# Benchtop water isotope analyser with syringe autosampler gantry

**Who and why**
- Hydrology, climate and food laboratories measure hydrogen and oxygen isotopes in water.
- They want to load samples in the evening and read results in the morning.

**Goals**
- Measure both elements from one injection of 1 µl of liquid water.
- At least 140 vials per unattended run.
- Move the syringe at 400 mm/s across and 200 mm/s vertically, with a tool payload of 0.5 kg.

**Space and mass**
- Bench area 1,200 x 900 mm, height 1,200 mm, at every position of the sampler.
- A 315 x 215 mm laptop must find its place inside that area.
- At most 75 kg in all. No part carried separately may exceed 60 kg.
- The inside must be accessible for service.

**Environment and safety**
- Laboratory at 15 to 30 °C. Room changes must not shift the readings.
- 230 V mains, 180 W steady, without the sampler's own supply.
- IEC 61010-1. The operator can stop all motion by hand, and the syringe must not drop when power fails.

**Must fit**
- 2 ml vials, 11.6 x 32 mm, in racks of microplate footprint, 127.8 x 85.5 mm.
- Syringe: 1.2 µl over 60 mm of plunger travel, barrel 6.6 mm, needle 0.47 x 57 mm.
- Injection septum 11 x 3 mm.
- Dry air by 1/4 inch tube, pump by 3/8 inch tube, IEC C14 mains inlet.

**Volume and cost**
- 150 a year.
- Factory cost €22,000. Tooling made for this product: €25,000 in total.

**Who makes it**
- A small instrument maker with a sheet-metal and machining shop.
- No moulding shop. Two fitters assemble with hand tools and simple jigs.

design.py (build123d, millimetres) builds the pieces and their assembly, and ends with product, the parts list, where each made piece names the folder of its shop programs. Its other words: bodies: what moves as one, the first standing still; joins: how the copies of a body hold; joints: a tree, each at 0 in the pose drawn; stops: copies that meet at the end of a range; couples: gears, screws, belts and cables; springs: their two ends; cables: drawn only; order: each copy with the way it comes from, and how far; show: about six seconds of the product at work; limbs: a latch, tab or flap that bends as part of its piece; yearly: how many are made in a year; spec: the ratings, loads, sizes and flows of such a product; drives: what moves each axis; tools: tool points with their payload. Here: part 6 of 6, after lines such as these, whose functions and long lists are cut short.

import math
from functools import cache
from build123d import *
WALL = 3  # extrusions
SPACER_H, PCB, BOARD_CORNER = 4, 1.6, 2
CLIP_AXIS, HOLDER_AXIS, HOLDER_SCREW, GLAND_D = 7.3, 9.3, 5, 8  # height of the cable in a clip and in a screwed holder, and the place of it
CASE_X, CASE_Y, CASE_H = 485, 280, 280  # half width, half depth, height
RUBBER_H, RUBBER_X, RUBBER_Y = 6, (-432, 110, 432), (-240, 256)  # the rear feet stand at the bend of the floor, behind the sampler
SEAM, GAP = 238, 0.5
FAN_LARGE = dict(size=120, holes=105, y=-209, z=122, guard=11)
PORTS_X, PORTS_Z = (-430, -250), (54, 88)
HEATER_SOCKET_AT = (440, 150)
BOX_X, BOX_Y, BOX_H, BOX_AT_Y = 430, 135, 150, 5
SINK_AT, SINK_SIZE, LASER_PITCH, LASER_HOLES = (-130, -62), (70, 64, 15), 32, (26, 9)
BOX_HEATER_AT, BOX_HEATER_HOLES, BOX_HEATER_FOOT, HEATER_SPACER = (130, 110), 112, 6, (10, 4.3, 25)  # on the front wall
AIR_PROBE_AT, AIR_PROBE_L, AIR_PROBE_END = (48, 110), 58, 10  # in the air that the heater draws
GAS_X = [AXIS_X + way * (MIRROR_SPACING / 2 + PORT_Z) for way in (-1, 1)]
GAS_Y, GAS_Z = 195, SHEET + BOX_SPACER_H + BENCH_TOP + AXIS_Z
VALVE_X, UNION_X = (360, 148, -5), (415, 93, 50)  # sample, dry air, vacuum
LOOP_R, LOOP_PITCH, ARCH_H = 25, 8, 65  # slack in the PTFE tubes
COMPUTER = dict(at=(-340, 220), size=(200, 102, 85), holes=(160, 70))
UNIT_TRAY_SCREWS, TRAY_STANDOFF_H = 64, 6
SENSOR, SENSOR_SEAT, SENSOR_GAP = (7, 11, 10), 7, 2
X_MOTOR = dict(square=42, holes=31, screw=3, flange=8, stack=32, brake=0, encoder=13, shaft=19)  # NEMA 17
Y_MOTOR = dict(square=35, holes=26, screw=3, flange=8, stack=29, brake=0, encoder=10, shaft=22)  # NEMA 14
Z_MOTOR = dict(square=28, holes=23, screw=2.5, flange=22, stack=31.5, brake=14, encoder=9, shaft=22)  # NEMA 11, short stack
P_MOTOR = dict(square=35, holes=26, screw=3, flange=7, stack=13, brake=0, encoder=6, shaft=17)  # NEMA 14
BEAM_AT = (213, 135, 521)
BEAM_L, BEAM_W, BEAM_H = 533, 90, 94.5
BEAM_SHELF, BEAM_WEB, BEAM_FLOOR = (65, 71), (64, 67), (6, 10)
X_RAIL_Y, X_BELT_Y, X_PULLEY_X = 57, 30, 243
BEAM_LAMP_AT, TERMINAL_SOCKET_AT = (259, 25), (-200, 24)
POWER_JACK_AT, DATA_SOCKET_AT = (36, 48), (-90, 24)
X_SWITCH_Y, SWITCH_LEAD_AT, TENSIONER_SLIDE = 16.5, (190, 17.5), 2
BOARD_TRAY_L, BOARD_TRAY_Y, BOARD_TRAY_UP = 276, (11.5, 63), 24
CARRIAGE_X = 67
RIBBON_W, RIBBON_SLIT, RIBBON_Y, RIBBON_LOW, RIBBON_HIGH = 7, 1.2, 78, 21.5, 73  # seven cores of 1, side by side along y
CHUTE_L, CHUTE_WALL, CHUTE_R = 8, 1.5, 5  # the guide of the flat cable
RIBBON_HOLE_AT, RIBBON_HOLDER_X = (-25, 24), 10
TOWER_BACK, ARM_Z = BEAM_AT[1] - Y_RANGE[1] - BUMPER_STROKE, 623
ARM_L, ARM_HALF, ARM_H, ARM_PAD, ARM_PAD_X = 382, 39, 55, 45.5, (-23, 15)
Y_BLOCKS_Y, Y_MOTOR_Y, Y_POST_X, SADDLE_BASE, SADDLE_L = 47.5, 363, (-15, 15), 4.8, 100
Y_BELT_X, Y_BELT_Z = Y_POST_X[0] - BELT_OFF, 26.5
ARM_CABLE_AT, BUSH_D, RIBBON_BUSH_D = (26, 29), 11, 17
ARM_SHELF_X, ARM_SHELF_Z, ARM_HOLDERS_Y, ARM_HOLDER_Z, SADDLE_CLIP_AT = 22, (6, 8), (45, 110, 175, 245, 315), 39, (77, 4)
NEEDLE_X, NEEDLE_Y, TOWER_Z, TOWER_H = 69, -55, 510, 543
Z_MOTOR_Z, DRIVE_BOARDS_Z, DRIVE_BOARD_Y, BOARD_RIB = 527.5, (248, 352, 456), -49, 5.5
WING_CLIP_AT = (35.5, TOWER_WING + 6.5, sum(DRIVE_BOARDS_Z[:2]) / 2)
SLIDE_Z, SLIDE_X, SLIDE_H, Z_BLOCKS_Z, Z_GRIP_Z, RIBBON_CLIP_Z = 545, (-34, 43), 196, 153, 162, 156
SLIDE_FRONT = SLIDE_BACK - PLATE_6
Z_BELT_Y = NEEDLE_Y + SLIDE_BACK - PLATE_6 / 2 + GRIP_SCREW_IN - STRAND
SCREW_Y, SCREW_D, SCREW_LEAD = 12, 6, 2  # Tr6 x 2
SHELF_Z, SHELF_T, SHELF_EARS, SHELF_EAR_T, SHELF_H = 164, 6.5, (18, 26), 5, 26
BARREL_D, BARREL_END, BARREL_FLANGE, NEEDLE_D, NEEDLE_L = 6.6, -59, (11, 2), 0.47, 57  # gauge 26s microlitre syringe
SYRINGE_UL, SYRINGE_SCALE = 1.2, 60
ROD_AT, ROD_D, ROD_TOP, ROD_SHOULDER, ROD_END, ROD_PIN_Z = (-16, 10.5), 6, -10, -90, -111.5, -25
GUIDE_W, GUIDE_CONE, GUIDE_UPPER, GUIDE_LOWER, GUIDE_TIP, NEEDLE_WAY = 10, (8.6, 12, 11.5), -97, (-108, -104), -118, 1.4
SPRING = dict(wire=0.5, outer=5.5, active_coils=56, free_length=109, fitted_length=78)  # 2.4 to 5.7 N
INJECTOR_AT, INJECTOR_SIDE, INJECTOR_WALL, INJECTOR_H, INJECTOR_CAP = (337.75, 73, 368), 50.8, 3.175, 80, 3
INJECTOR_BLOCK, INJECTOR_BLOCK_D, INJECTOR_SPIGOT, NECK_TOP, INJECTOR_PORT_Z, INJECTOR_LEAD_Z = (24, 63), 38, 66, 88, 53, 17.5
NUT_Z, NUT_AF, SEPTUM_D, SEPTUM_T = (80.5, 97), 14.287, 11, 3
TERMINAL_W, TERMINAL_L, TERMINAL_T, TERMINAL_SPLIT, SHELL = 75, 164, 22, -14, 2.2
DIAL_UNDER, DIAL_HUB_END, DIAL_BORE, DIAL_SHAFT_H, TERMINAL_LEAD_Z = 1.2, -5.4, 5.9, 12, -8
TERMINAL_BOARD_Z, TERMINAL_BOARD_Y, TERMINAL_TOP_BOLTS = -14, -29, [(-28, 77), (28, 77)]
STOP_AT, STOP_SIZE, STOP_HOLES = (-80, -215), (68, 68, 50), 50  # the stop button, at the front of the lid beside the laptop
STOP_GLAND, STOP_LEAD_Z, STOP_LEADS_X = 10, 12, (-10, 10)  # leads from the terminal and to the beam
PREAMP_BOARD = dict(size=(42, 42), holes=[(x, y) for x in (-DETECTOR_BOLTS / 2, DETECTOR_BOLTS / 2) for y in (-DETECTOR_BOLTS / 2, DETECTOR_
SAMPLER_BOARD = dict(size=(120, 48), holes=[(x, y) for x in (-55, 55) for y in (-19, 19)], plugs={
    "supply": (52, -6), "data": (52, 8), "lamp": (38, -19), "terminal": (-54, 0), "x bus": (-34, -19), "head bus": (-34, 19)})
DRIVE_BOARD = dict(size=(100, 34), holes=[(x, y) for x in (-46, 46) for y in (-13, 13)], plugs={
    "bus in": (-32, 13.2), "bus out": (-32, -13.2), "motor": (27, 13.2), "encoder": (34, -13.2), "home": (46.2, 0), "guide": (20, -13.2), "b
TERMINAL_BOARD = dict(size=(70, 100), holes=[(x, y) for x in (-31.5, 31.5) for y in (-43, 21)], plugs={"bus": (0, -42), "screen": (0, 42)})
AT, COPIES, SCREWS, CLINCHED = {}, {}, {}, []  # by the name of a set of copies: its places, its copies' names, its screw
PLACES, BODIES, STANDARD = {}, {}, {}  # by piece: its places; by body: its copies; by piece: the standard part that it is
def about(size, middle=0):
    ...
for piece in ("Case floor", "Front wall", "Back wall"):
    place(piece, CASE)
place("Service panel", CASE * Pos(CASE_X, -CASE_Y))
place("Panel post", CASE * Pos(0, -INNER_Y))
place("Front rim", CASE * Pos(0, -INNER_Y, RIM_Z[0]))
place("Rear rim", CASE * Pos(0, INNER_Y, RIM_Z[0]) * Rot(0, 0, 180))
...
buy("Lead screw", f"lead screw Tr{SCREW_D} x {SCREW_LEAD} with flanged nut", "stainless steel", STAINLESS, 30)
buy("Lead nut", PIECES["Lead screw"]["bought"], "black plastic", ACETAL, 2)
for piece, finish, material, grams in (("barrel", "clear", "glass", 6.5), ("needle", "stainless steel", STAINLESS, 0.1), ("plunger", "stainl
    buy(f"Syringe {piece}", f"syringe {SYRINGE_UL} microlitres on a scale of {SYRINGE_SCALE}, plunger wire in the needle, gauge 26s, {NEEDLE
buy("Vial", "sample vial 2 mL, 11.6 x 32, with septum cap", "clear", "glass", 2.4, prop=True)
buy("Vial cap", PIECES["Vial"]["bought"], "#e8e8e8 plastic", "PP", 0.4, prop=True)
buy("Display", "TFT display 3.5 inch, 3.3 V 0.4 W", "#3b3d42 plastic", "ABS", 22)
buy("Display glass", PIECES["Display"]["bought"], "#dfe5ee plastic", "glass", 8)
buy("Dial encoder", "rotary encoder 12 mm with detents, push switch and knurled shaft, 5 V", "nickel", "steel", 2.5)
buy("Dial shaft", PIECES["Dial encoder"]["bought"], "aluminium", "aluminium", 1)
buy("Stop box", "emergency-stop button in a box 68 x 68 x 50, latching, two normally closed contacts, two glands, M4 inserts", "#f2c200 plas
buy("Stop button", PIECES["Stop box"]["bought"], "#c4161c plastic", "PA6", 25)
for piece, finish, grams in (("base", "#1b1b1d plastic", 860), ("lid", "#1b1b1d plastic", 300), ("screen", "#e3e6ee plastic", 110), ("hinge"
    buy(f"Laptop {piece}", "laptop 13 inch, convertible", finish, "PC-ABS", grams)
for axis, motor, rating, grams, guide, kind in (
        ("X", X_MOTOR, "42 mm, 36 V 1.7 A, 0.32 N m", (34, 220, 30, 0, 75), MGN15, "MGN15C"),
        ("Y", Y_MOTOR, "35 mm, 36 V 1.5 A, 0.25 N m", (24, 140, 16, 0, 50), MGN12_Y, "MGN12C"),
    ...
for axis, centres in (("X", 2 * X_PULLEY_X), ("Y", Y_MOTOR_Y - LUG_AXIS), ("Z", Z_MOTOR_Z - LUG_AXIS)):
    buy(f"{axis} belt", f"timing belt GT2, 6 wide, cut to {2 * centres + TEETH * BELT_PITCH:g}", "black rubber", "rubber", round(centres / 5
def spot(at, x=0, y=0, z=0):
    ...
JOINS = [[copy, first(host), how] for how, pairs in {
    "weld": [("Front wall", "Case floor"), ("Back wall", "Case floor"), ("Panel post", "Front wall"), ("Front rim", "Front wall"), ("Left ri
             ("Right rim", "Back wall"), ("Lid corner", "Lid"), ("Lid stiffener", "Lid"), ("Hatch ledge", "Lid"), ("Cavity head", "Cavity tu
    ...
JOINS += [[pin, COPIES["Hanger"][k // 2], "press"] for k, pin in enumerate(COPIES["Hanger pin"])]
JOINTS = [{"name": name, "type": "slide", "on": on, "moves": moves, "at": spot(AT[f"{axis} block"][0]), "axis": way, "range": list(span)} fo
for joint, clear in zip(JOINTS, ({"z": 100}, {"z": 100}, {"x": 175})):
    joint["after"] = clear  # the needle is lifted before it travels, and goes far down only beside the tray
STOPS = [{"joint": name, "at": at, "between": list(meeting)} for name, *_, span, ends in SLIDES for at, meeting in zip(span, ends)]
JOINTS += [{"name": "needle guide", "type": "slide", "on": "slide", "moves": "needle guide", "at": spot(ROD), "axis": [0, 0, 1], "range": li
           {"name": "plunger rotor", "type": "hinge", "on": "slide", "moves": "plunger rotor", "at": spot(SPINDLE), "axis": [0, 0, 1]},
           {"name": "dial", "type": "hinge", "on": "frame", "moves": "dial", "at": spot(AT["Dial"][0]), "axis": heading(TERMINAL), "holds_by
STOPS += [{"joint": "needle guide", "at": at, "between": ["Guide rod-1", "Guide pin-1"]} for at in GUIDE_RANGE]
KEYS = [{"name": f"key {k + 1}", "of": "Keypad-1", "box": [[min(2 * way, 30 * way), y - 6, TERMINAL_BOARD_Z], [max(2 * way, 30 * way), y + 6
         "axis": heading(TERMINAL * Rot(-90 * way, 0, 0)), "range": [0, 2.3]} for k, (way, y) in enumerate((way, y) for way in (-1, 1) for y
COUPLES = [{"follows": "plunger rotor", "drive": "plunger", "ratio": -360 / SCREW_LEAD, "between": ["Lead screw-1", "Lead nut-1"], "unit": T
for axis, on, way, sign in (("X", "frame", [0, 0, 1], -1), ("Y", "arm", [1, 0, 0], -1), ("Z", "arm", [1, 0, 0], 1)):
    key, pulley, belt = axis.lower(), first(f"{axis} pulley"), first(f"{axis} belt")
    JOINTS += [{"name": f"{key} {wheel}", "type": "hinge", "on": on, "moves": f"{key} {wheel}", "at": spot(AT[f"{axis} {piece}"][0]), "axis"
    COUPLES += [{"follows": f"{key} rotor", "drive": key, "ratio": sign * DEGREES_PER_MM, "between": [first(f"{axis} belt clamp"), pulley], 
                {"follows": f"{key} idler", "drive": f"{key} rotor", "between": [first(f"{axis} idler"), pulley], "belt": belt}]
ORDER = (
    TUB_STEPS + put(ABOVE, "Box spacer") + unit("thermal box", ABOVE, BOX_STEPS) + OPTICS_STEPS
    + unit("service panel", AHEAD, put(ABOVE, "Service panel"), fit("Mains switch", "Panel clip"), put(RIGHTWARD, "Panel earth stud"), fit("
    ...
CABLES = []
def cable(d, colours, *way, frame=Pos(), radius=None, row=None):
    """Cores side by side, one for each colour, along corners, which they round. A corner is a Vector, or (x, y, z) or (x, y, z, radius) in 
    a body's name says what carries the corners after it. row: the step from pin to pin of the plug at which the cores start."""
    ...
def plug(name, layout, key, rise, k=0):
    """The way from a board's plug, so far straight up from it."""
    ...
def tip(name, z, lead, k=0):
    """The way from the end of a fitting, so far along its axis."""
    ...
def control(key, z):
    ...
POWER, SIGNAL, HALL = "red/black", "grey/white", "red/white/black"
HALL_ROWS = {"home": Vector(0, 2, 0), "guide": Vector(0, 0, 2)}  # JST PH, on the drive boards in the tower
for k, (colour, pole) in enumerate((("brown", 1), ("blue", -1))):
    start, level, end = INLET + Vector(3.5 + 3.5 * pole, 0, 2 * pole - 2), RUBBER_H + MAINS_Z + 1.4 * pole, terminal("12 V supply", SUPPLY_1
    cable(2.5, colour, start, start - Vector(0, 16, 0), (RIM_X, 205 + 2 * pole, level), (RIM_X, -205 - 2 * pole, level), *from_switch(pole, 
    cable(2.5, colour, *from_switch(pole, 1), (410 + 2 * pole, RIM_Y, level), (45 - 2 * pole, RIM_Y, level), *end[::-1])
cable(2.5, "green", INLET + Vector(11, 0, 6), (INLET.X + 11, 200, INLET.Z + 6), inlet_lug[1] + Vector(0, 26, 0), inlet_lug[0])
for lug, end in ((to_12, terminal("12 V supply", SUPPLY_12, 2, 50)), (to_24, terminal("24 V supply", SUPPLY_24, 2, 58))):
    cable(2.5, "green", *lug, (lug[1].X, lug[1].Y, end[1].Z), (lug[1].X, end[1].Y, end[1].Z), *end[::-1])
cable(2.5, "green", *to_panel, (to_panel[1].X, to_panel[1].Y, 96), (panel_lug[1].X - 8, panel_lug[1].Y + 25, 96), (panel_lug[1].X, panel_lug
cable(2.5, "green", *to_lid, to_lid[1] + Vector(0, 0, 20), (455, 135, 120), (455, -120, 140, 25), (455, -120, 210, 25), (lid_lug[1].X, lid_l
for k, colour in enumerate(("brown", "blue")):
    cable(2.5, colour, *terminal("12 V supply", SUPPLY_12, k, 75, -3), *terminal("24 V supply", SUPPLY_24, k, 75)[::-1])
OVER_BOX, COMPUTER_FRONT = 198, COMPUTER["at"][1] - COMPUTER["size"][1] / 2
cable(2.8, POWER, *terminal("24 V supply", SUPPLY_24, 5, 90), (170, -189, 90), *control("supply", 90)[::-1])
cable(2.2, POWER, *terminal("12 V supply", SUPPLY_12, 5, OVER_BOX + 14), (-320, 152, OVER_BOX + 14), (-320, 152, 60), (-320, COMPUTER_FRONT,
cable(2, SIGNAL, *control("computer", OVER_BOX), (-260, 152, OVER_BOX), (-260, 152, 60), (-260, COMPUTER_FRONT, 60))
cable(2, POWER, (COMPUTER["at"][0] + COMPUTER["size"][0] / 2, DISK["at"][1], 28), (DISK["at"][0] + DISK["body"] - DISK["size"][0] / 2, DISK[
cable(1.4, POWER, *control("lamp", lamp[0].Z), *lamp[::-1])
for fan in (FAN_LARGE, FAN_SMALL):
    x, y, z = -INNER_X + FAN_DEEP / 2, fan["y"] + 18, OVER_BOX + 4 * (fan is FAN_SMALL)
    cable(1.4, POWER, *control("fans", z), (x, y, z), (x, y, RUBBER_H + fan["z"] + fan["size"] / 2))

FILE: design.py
for k in range(3):
    rise = control(f"valve {k + 1}", OVER_BOX + 8 + 4 * k)
    cable(1.6, POWER, *rise, *tip("Valve", 64, rise[1].Z - 64 - AT["Valve"][k].position.Z, k)[::-1])
socket = tip("Heater socket", -12, -30)
cable(1.8, POWER, *control("injector", OVER_BOX + 22), (socket[1].X, socket[1].Y, OVER_BOX + 22), *socket[::-1])
BOX_WAY = AT["Box grommet"][0].position
laser_pins = [[(SINK * Pos(0, way * (LASER_PITCH / 2 + 10), SINK_SIZE[2] + z)).position for z in (5.2, 15)] for way in (-1, 1)]
heater_pins = [[(AT["Box heater"][0] * Pos(x, 0, z)).position for z in (56, 68)] for x in (-10, -30)]
for k, (key, end) in enumerate({"laser 1": laser_pins[0], "laser 2": laser_pins[1], "gas probe": tip("Gas probe", 26, 32), "detector": plug("Preamplifier board", PREAMP_BOARD, "signal", 22),
                                "pressure": tip("Pressure sensor", 48, 38), "box fan": heater_pins[1], "box heater": heater_pins[0]}.items()):
    z, y = BOX_WAY.Z + 3.3 * (k - 3), -78 if key == "detector" else end[1].Y
    rise, low = control(key, z), BOX_WAY.Z - 34
    under_heater = [(BOX_HEATER_AT[0] + x, y, level) for x, level in ((-106, z), (-70, low), (80, low), (116, z))] + [(end[1].X, y, z), end[1]]
    way = {"detector": under_heater, "pressure": under_heater[:-2] + [end[1]]}.get(key, [(end[0].X, y, z)] if "laser" in key else [end[1]])
    cable(1.8 if key == "box heater" else 1.4, POWER if "box" in key else SIGNAL, *rise, (BOX_WAY.X, rise[1].Y, z), (BOX_WAY.X, y, z), *way, end[0])
probe = tip("Air probe", AIR_PROBE_END, 12)
rise = control("air probe", probe[0].Z + 10)
cable(1.4, SIGNAL, *rise, (probe[1].X + 30, rise[1].Y, rise[1].Z), *probe[::-1])
for k in range(2):
    boot, launch = (AT["Laser"][k] * Pos(-26, 0, 5)).position, tip("Collimator", 26, 25 + 10 * k, 1 - k)
    cable(0.9, "yellow", boot, (launch[1].X, boot.Y, boot.Z), *launch[::-1], radius=20)  # glass fibre

# ---- gas: injector and dry air, each through its valve, to the cavity; the cavity through the third valve to the pump
GAS_LEVEL, TUBE, ON_LID, BEHIND_CASE = RUBBER_H + GAS_Z, 6.35, RUBBER_H + CASE_H + 2.2, CASE_Y + 4
for union, valve, way in zip(UNION_X, VALVE_X, (1, -1, 1)):
    cable(TUBE, "white", (union, CASE_Y - 22, GAS_LEVEL), (union, GAS_Y, GAS_LEVEL), (valve + 25 * way, GAS_Y, GAS_LEVEL))
for k, way in enumerate((-1, 1)):  # one full turn between valve and manifold, which opens to let the ends into their fittings
    start, end = Vector(VALVE_X[k] + 25 * way, GAS_Y, GAS_LEVEL), tip("Manifold fitting", 22, 0, k)[0]
    far, near, top = *about(-2 * way * LOOP_R, (start.X + end.X) / 2), GAS_LEVEL + 2 * LOOP_R
    cable(TUBE, "white", start, (far, start.Y, GAS_LEVEL), (far, start.Y, top), (near, end.Y, top), (near, end.Y, GAS_LEVEL), end, radius=LOOP_R)

# The inlet leaves the manifold to the rear and arches over it, so that the cavity floats on its isolators.
start, down, top = tip("Manifold fitting", 22, LOOP_R + 5, 2), BOX_AT_Y + BOX_Y + LOOP_R + 10, GAS_LEVEL + ARCH_H
cable(TUBE, "white", *start, (start[1].X, start[1].Y, top), (GAS_X[1], down, top), (GAS_X[1], down, GAS_LEVEL), tip("Cavity fitting", 22, 0, 1)[0], radius=LOOP_R)
cable(TUBE, "white", tip("Cavity fitting", 22, 0)[0], (GAS_X[0], GAS_Y, GAS_LEVEL), (VALVE_X[2] - 25, GAS_Y, GAS_LEVEL))
cable(3.2, "white", *tip("Injector filter", 26, 54), (474, 218, INJECTOR_AT[2] + INJECTOR_PORT_Z), (474, 218, ON_LID), (474, BEHIND_CASE, ON_LID), (474, BEHIND_CASE, 235),
      (UNION_X[0], 310, 235), (UNION_X[0], 350, GAS_LEVEL), tip("Gas union", 20, 0)[0], radius=16)
heater, fuse, level = AT["Injector heater"][0].position, AT["Injector cut-out"][0].position, INJECTOR_AT[2] + INJECTOR_LEAD_Z
cable(1.2, "white", heater + Vector(1, -1, 0), heater + Vector(1, -1, -5), fuse + Vector(0, -1, -5), fuse + Vector(0, -1, 0), radius=4)
for start, side in ((heater + Vector(-1, 1, 0), -1), (fuse + Vector(0, 1, 0), 1)):
    cable(1.6, "white", start, (start.X, start.Y, level), (INJECTOR_AT[0] + side, INJECTOR_AT[1] + 12, level), (INJECTOR_AT[0] + side, 175, level), (479 + side, 226, level, 14), (479 + side, 226, ON_LID, 14),
          (479 + side, BEHIND_CASE, ON_LID, 14), (479 + side, BEHIND_CASE, 220, 14), (HEATER_SOCKET_AT[0] + side, 360, RUBBER_H + HEATER_SOCKET_AT[1], 14), tip("Heater plug", 40, 0)[0] + Vector(side, 0, 0))

# ---- beam
data = tip("Data plug", 40, 30)
cable(4, "grey", *data, (470, 235, data[0].Z), (470, 235, ON_LID), (470, BEHIND_CASE, ON_LID), (470, BEHIND_CASE, 215), (-380, 345, 150),
      (-380, 345, RUBBER_H + sum(PORTS_Z) / 2), (-380, COMPUTER_FRONT + COMPUTER["size"][1] + 3, RUBBER_H + sum(PORTS_Z) / 2), radius=20)
lead = [(TERMINAL * Pos(0, y, TERMINAL_LEAD_Z)).position for y in (TERMINAL_BOARD_Y + TERMINAL_BOARD["plugs"]["bus"][1], -TERMINAL_L / 2 - 34)]
back = tip("Terminal plug", 40, 30)
# The terminal's lead passes through the box of the stop button on its way to the beam
from_terminal, to_beam = [[(STOP * Pos(x, STOP_SIZE[1] / 2 + STOP_GLAND + y, STOP_LEAD_Z)).position for y in (0, 25)] for x in STOP_LEADS_X]
cable(4, "#c9cacc", *lead, (from_terminal[1].X, 75, 380), (from_terminal[1].X, 75, ON_LID), (from_terminal[1].X, from_terminal[1].Y + 40, ON_LID), *from_terminal[::-1], radius=15)
cable(4, "#c9cacc", *to_beam, (to_beam[1].X, to_beam[1].Y + 40, ON_LID), (to_beam[1].X, 262, ON_LID), (-85, 290, 505), *back[::-1], radius=15)
cable(0.3, "brown", *plug("Terminal board", TERMINAL_BOARD, "screen", -SHELL - 3 - TERMINAL_BOARD_Z - PCB))
BOARD_TOP = BEAM_FLOOR[1] + GAP + TRAY_STANDOFF_H + PCB


def sampler(key, z):
    return plug("Sampler board", SAMPLER_BOARD, key, z - BOARD_TOP)


def x_drive(key, z):
    return plug("X drive", DRIVE_BOARD, key, z - BOARD_TOP)


def fold(x, y, z, step):
    """A service loop beside the board tray: the tray comes right out of the beam with its leads plugged in."""
    return [(x, y, z), (x - BOARD_TRAY_L / 2, y, z), (x - BOARD_TRAY_L / 2, y + step, z), (x, y + step, z), (x, y + 2 * step, z)]


cable(1.8, POWER, tip("Power jack", -13, 0)[0], (BEAM_L / 2 - 30, *POWER_JACK_AT), *sampler("supply", POWER_JACK_AT[1])[::-1], frame=BEAM)
for (x, z), key, y, level in ((DATA_SOCKET_AT, "data", 56, 54), (TERMINAL_SOCKET_AT, "terminal", 50, 47)):
    cable(1.4, SIGNAL, *sampler(key, level), *fold(-30, y - 26, level, 13), (x, y, level), (x, y, z), (x, BEAM_W - 12, z), frame=BEAM)
cable(1.2, POWER, (BEAM_LAMP_AT[0], WALL + 5, BEAM_LAMP_AT[1]), (BEAM_LAMP_AT[0], 15, BEAM_LAMP_AT[1]), (240, 7, 42), (110, 7, 42), (110, 18, 42), *sampler("lamp", 42)[::-1], frame=BEAM)
cable(1.6, POWER, *sampler("x bus", 38), *x_drive("bus in", 38)[::-1])
motor_side = X_MOTOR["square"] / 2 - X_PULLEY_X
cable(1.6, POWER, *x_drive("motor", 40), *fold(-30, 10, 40, 14), (motor_side, 38, 40), frame=BEAM)
cable(1.2, SIGNAL, *x_drive("encoder", 32), *fold(-30, X_BELT_Y + 20, 32, -10), (-180, X_BELT_Y, 32), (-205, X_BELT_Y, 21.5), (motor_side, X_BELT_Y, 21.5), frame=BEAM)
switch = (BEAM.inverse() * AT["X home switch"][0] * Pos(-SENSOR[0] / 2, 0, 4)).position
cable(1, HALL, *x_drive("home", 58), (*SWITCH_LEAD_AT, 58), (*SWITCH_LEAD_AT, switch.Z), (switch.X, SWITCH_LEAD_AT[1], switch.Z), frame=BEAM, row=HALL_ROWS["home"])

# ---- the flat cable to the tower: one rolling loop in the beam's rear channel, one in the arm. Its PH plug passes every hole on the way; the slit bushes and its guide go in after it.
# It runs flat and untwisted from the holder in the beam to the clip on the saddle, and is folded once at 45 degrees beyond each, where it lies still
ARM_WAY = [(ARM * Pos(ARM_CABLE_AT[0], 0, ARM_CABLE_AT[1] + z)).position for z in (-3, -1, 1, 3)]  # flat cable, encoder, motor, switch
WING_X, X_LOOP, Y_LOOP, Z_LOOP = 61.5, 82, 216, 100  # the lane between belt and wall; how far each loop reaches


def tower_drive(k, key, rise=10):
    return plug("Tower drive", DRIVE_BOARD, key, rise, k)


def along_arm(k, start):
    """From start along the arm's wall through the holders, to the hole in the flange."""
    x, z = ARM_HALF - WALL - HOLDER_AXIS, ARM_HOLDER_Z + 1.6 * (k - 1.5)
    return [(ARM * Pos(x, y, z)).position for y in (start, ARM_HOLDERS_Y[0] - 8)] + [ARM_WAY[k] + Vector(0, 10, 0)]


def into_tower(k, key, lane):
    """From the hole in the arm's flange behind slide and belt, round to the Y drive."""
    hole, end = ARM_WAY[k], tower_drive(0, key)
    behind, beside = TOWER_BACK - 11.5, NEEDLE_X + WING_X
    return [Vector(hole.X, behind, hole.Z), Vector(beside, behind, hole.Z), Vector(beside, end[1].Y + lane, hole.Z), Vector(end[1].X, end[1].Y + lane, hole.Z + 25),
            Vector(end[1].X, end[1].Y + lane, end[1].Z - 35), *end[::-1]]


ribbon_x, (hole_x, hole_z), lane = CARRIAGE_X + Y_POST_X[1] + CHUTE_WALL + RIBBON_SLIT / 2 - BEAM_AT[0], RIBBON_HOLE_AT, ARM_HALF - WALL - HOLDER_AXIS
on_saddle = [(ribbon_x, RIBBON_Y, RIBBON_HIGH, CHUTE_R), (ribbon_x, RIBBON_Y, ARM_Z + 15 - BEAM_AT[2]), (ARM * Pos(lane, SADDLE_CLIP_AT[0] + 10, 11)).position]
cable(1, SIGNAL, *sampler("head bus", 36), (-2, 57, 36), (-20, 42, 18), (hole_x - BOARD_TRAY_L / 2, 42, 18), (hole_x - BOARD_TRAY_L / 2, 52, 18), (hole_x - 20, 52, 18), (hole_x, 52, hole_z),
      (hole_x, RIBBON_Y, hole_z), (0, RIBBON_Y, RIBBON_LOW), (X_LOOP, RIBBON_Y, RIBBON_LOW, 25), (X_LOOP, RIBBON_Y, RIBBON_HIGH, 25), "carriage", *on_saddle,
      "arm", *[(CARRIAGE_X + lane - BEAM_AT[0], ARM.position.Y + Y_LOOP - BEAM_AT[1], ARM_Z + z - BEAM_AT[2], 10) for z in (11, 31.5)],
      (ARM * Pos(lane, Y_LOOP - 18, 31.5)).position, *along_arm(0, ARM_HOLDERS_Y[2] + 8), *into_tower(0, "bus in", -4), frame=BEAM)
motor_face = Y_MOTOR_Y - Y_MOTOR["square"] / 2
cable(1, SIGNAL, "arm", (30, motor_face, Y_BELT_Z + 5), *along_arm(1, ARM_HOLDERS_Y[-1] + 16), *into_tower(1, "encoder", 4), frame=ARM)
cable(1.4, POWER, "arm", (22, motor_face, ARM_HOLDER_Z), *along_arm(2, ARM_HOLDERS_Y[-1] + 12), *into_tower(2, "motor", -8), frame=ARM)
switch = (ARM.inverse() * AT["Y home switch"][0] * Pos(0, 0, 4)).position
cable(1, HALL, "arm", *into_tower(3, "home", -1)[::-1], ARM_WAY[3] + Vector(0, 3.8, 0), (14, 3.8, switch.Z), (switch.X, 3.8, switch.Z), (switch.X, switch.Y - SENSOR[1] / 2, switch.Z),
      frame=ARM, row=HALL_ROWS["home"])

# ---- tower
for k in range(2):
    out, back = tower_drive(k, "bus out", 14), tower_drive(k + 1, "bus in", 14)
    cable(1.6, POWER, "arm", *out, *back[::-1])
for key, colours, x, z in (("motor", POWER, 3, -7), ("brake", POWER, -19, -3), ("encoder", SIGNAL, -30, 1)):
    start, y = tower_drive(2, key), -50 - z
    face = Z_BELT_Y - (Z_MOTOR["square"] / 2 - (key == "encoder"))
    cable(1.2, colours, "arm", *start, (WING_X - 13, y, Z_MOTOR_Z - 22), (WING_X - 13, y, Z_MOTOR_Z + z), (x, y, Z_MOTOR_Z + z), (x, face, Z_MOTOR_Z + z), frame=TOWER)
switch = (TOWER.inverse() * AT["Z home switch"][0]).position
cable(1, HALL, "arm", *tower_drive(2, "home", 6), (WING_X - 8, DRIVE_BOARD_Y, switch.Z), (WING_X - 5, -33, switch.Z), (WING_X, -27, switch.Z), (WING_X, -11, switch.Z), (switch.X + SENSOR[1] / 2, -11, switch.Z),
      frame=TOWER, row=HALL_ROWS["home"])
plate, wall, slide_z = NEEDLE_Y + SLIDE_FRONT - 0.6, WING_CLIP_AT[1] + CLIP_AXIS, SLIDE_Z - TOWER_Z
motor_z, motor_y = slide_z + SHELF_Z + SHELF_T - motor_end(P_MOTOR), NEEDLE_Y + SCREW_Y
home, guide = ((TOWER.inverse() * AT[f"{axis} home switch"][0] * Pos(0, 0, z)).position for axis, z in (("Plunger", 5), ("Guide", 3)))
for key, x, top, end in (("encoder", 32.8, motor_z + 3, [(32.8, motor_y, motor_z + 3), (15, motor_y, motor_z + 3)]),
                         ("motor", 34.6, motor_z - 6, [(34.6, motor_y, motor_z - 6), (P_MOTOR["square"] / 2, motor_y, motor_z - 6)]),
                         ("home", 36.4, motor_z - 18, [(36.4, plate - 9, motor_z - 18), (27, home.Y, motor_z - 58), (27, home.Y, home.Z), (home.X + SENSOR[0] / 2, home.Y, home.Z)]),
                         ("guide", 38.2, motor_z - 18, [(38.2, plate - 9, motor_z - 18), (29.5, guide.Y, motor_z - 58), (29.5, guide.Y, guide.Z + 10), (guide.X, guide.Y, guide.Z + 10),
                                                        (guide.X, guide.Y, guide.Z + SENSOR[0] / 2)])):
    start = tower_drive(1, key)
    cable(0.6, HALL if key in HALL_ROWS else SIGNAL, "arm", start[0], (x, start[0].Y - TOWER_BACK, start[0].Z - TOWER_Z), (x, wall, DRIVE_BOARDS_Z[1] - 20), (x, wall, Z_LOOP, 14), (x, plate, Z_LOOP, 14),
          "slide", (x, plate, top), *end, frame=TOWER, radius=3.5, row=HALL_ROWS.get(key))

# ================================================================ the product
OVER_VIAL = AT["Vial"][0].position - SLIDE.position
CAP_TOP, NUT_TOP = AT["Vial"][0].position.Z + 33.5 - SLIDE_Z - GUIDE_TIP, INJECTOR_AT[2] + NUT_Z[1] - SLIDE_Z - GUIDE_TIP  # where the needle guide lands
INTO_VIAL, INTO_INJECTOR = 33, 40  # the lift of the guide: the tip stands 1.5 over the floor of the vial, and 4 deep in the heated block
DOSE = round(SYRINGE_SCALE / SYRINGE_UL)  # the plunger's way for 1 microlitre

product = {
    "name": "Water isotope analyzer with syringe sampler",
    "yearly": 150,
    "pieces": PIECES,
    "bodies": BODIES,
    "joins": JOINS,
    "joints": JOINTS,
    "stops": STOPS,
    "couples": COUPLES,
    "limbs": KEYS,
    "springs": [{"copy": "Guide spring-1", "from": ["needle guide", spot(ROD, z=ROD_TOP)], "to": ["slide", spot(ROD, z=ROD_TOP + SPRING["fitted_length"])]}],
    # X and Y: 0.32 and 0.25 N m on the pulley's radius of 6.37. Z: 0.06 N m x 6.6 x 0.9, at 1980 rpm. Plunger: 0.05 N m on a lead of 2, at 30 %; the screw locks itself.
    "drives": [{"joint": "x", "by": ["X motor-1", "X motor shaft-1"], "rated": 50, "peak": 70, "speed": 400},
               {"joint": "y", "by": ["Y motor-1", "Y motor shaft-1"], "rated": 39, "peak": 55, "speed": 400},
               {"joint": "z", "by": ["Z motor-1", "Z motor shaft-1"], "rated": 55, "peak": 75, "speed": 200, "brake": True},
               {"joint": "plunger", "by": ["Plunger motor-1", "Plunger motor shaft-1"], "rated": 45, "peak": 60, "speed": 50}],
    "tools": [{"on": "Syringe holder-1", "at": spot(SLIDE, z=BARREL_END - NEEDLE_L), "payload_kg": 0.5}],
    # Mains, 115 or 230 V, 180 W: fused inlet, two-pole switch, brown and blue wires to both supplies; earth on its own stud, and from there by a wire each to the supplies, panel and lid.
    # 24 V, 13 A, from the large supply to the control board, fused 8 A. Each branch has a fuse of its own: box heater (3.3 A) 5 A; injector heater (1.3 A, through the rear socket
    #   and its thermal fuse) 2 A; three valves (0.17 A each) 1 A; fans and lamp 0.5 A. The fan of the box heater hangs on that last branch and always runs; the air probe rules its heat.
    #   A 5 V regulator (3 A) feeds lasers, coolers, preamplifier and sensors. Each laser's thermistor lies in a bridge on a 22-bit converter (0.1 mK of noise),
    #   and its cooler takes a smoothed, regulated current of up to 0.75 A, set in steps of 19 microamperes.
    #   A 16-bit converter sweeps each laser in steps of 1.5 microamperes; a transistor shorts it for the ring-down, and a trigger line tells the digitizer which laser runs.
    # 12 V, 8.5 A, from the small supply to the computer (3 A), which feeds the disk and talks to the control board by RS-485 and, from its rear port, to the sampler by RS-232.
    # 36 V, 5 A, from a desk supply at the beam's jack to the sampler board, and through its power switch with RS-485 and the enable line to four drive boards:
    #   X in the beam; Y, plunger and Z in the tower, by the flat cable. Each has two H-bridges (3.6 A peak), whose limit two coding switches set to the motor's peak
    #   (X 2.4 A, Y 2.1 A, Z 1.4 A, plunger 0.8 A). Its chip reads both phase currents, holds their mean to the rated one, and the plunger's push to 20 N.
    #   Each has inputs for encoder and home switch, one for the switch of the needle guide, which only the plunger's board uses, and a brake output, pulsed down to 24 V,
    #   which only Z uses. The last board of each bus leaves its second plug free. The leads of the slide roll in the tower's wing.
    # 5 V, 1 A, from the sampler board to the terminal. The stop key is normally closed, in a loop of two cores of its own, and the stop button on the lid has a normally closed contact in each core. Key, button, a failed contact, a pulled plug or a break
    #   in either core lets the line fall and clears a latch on the sampler board: the drives lose their 36 V and their enable line, and the Z brake drops in, until the run
    #   is started again. The enable line has a buffer of its own and 10 k at each drive, so an unpowered drive takes under 0.5 mA from it and none from the latch.
    "cables": CABLES,
    "order": ORDER,
    "show": [{"move": {"x": OVER_VIAL.X, "y": OVER_VIAL.Y}, "seconds": 0.2}, {"move": {"z": CAP_TOP}, "seconds": 0.1},
             {"move": {"z": CAP_TOP - INTO_VIAL, "needle guide": INTO_VIAL}, "seconds": 0.5}, {"move": {"plunger": DOSE}, "seconds": 1.2},
             {"move": {"z": CAP_TOP, "needle guide": 0}, "seconds": 0.4}, {"move": {"z": 150}, "seconds": 0.8},
             {"move": {"x": 130, "y": -220}, "seconds": 0.8}, {"move": {"x": INJECTOR_AT[0] - NEEDLE_X, "y": INJECTOR_AT[1] - SLIDE.position.Y}, "seconds": 0.8}, {"move": {"z": NUT_TOP}, "seconds": 0.6},
             {"move": {"z": NUT_TOP - INTO_INJECTOR, "needle guide": INTO_INJECTOR}, "seconds": 0.4}, {"move": {"plunger": 0}, "seconds": 1.2},
             {"move": {"z": NUT_TOP, "needle guide": 0}, "seconds": 0.3}, {"move": {"z": 120}, "seconds": 0.5}],
    "spec": {"grams": 66000,
             "size": [2 * CASE_X + FAN_LARGE["guard"], None, 1060], "volts": 230, "watts": 180, "hot": {"Injector heater-1": 85, "Box heater-1": 60},
             "flows": [{"of": "water vapour", "bar": 1, "in": spot(AT["Cavity fitting"][1], z=20), "out": spot(AT["Cavity fitting"][0], z=20), "bore": 4},
                       {"of": "water vapour", "bar": 1, "in": spot(AT["Manifold fitting"][1], z=20), "out": spot(AT["Manifold fitting"][2], z=20), "bore": 4}]},
}
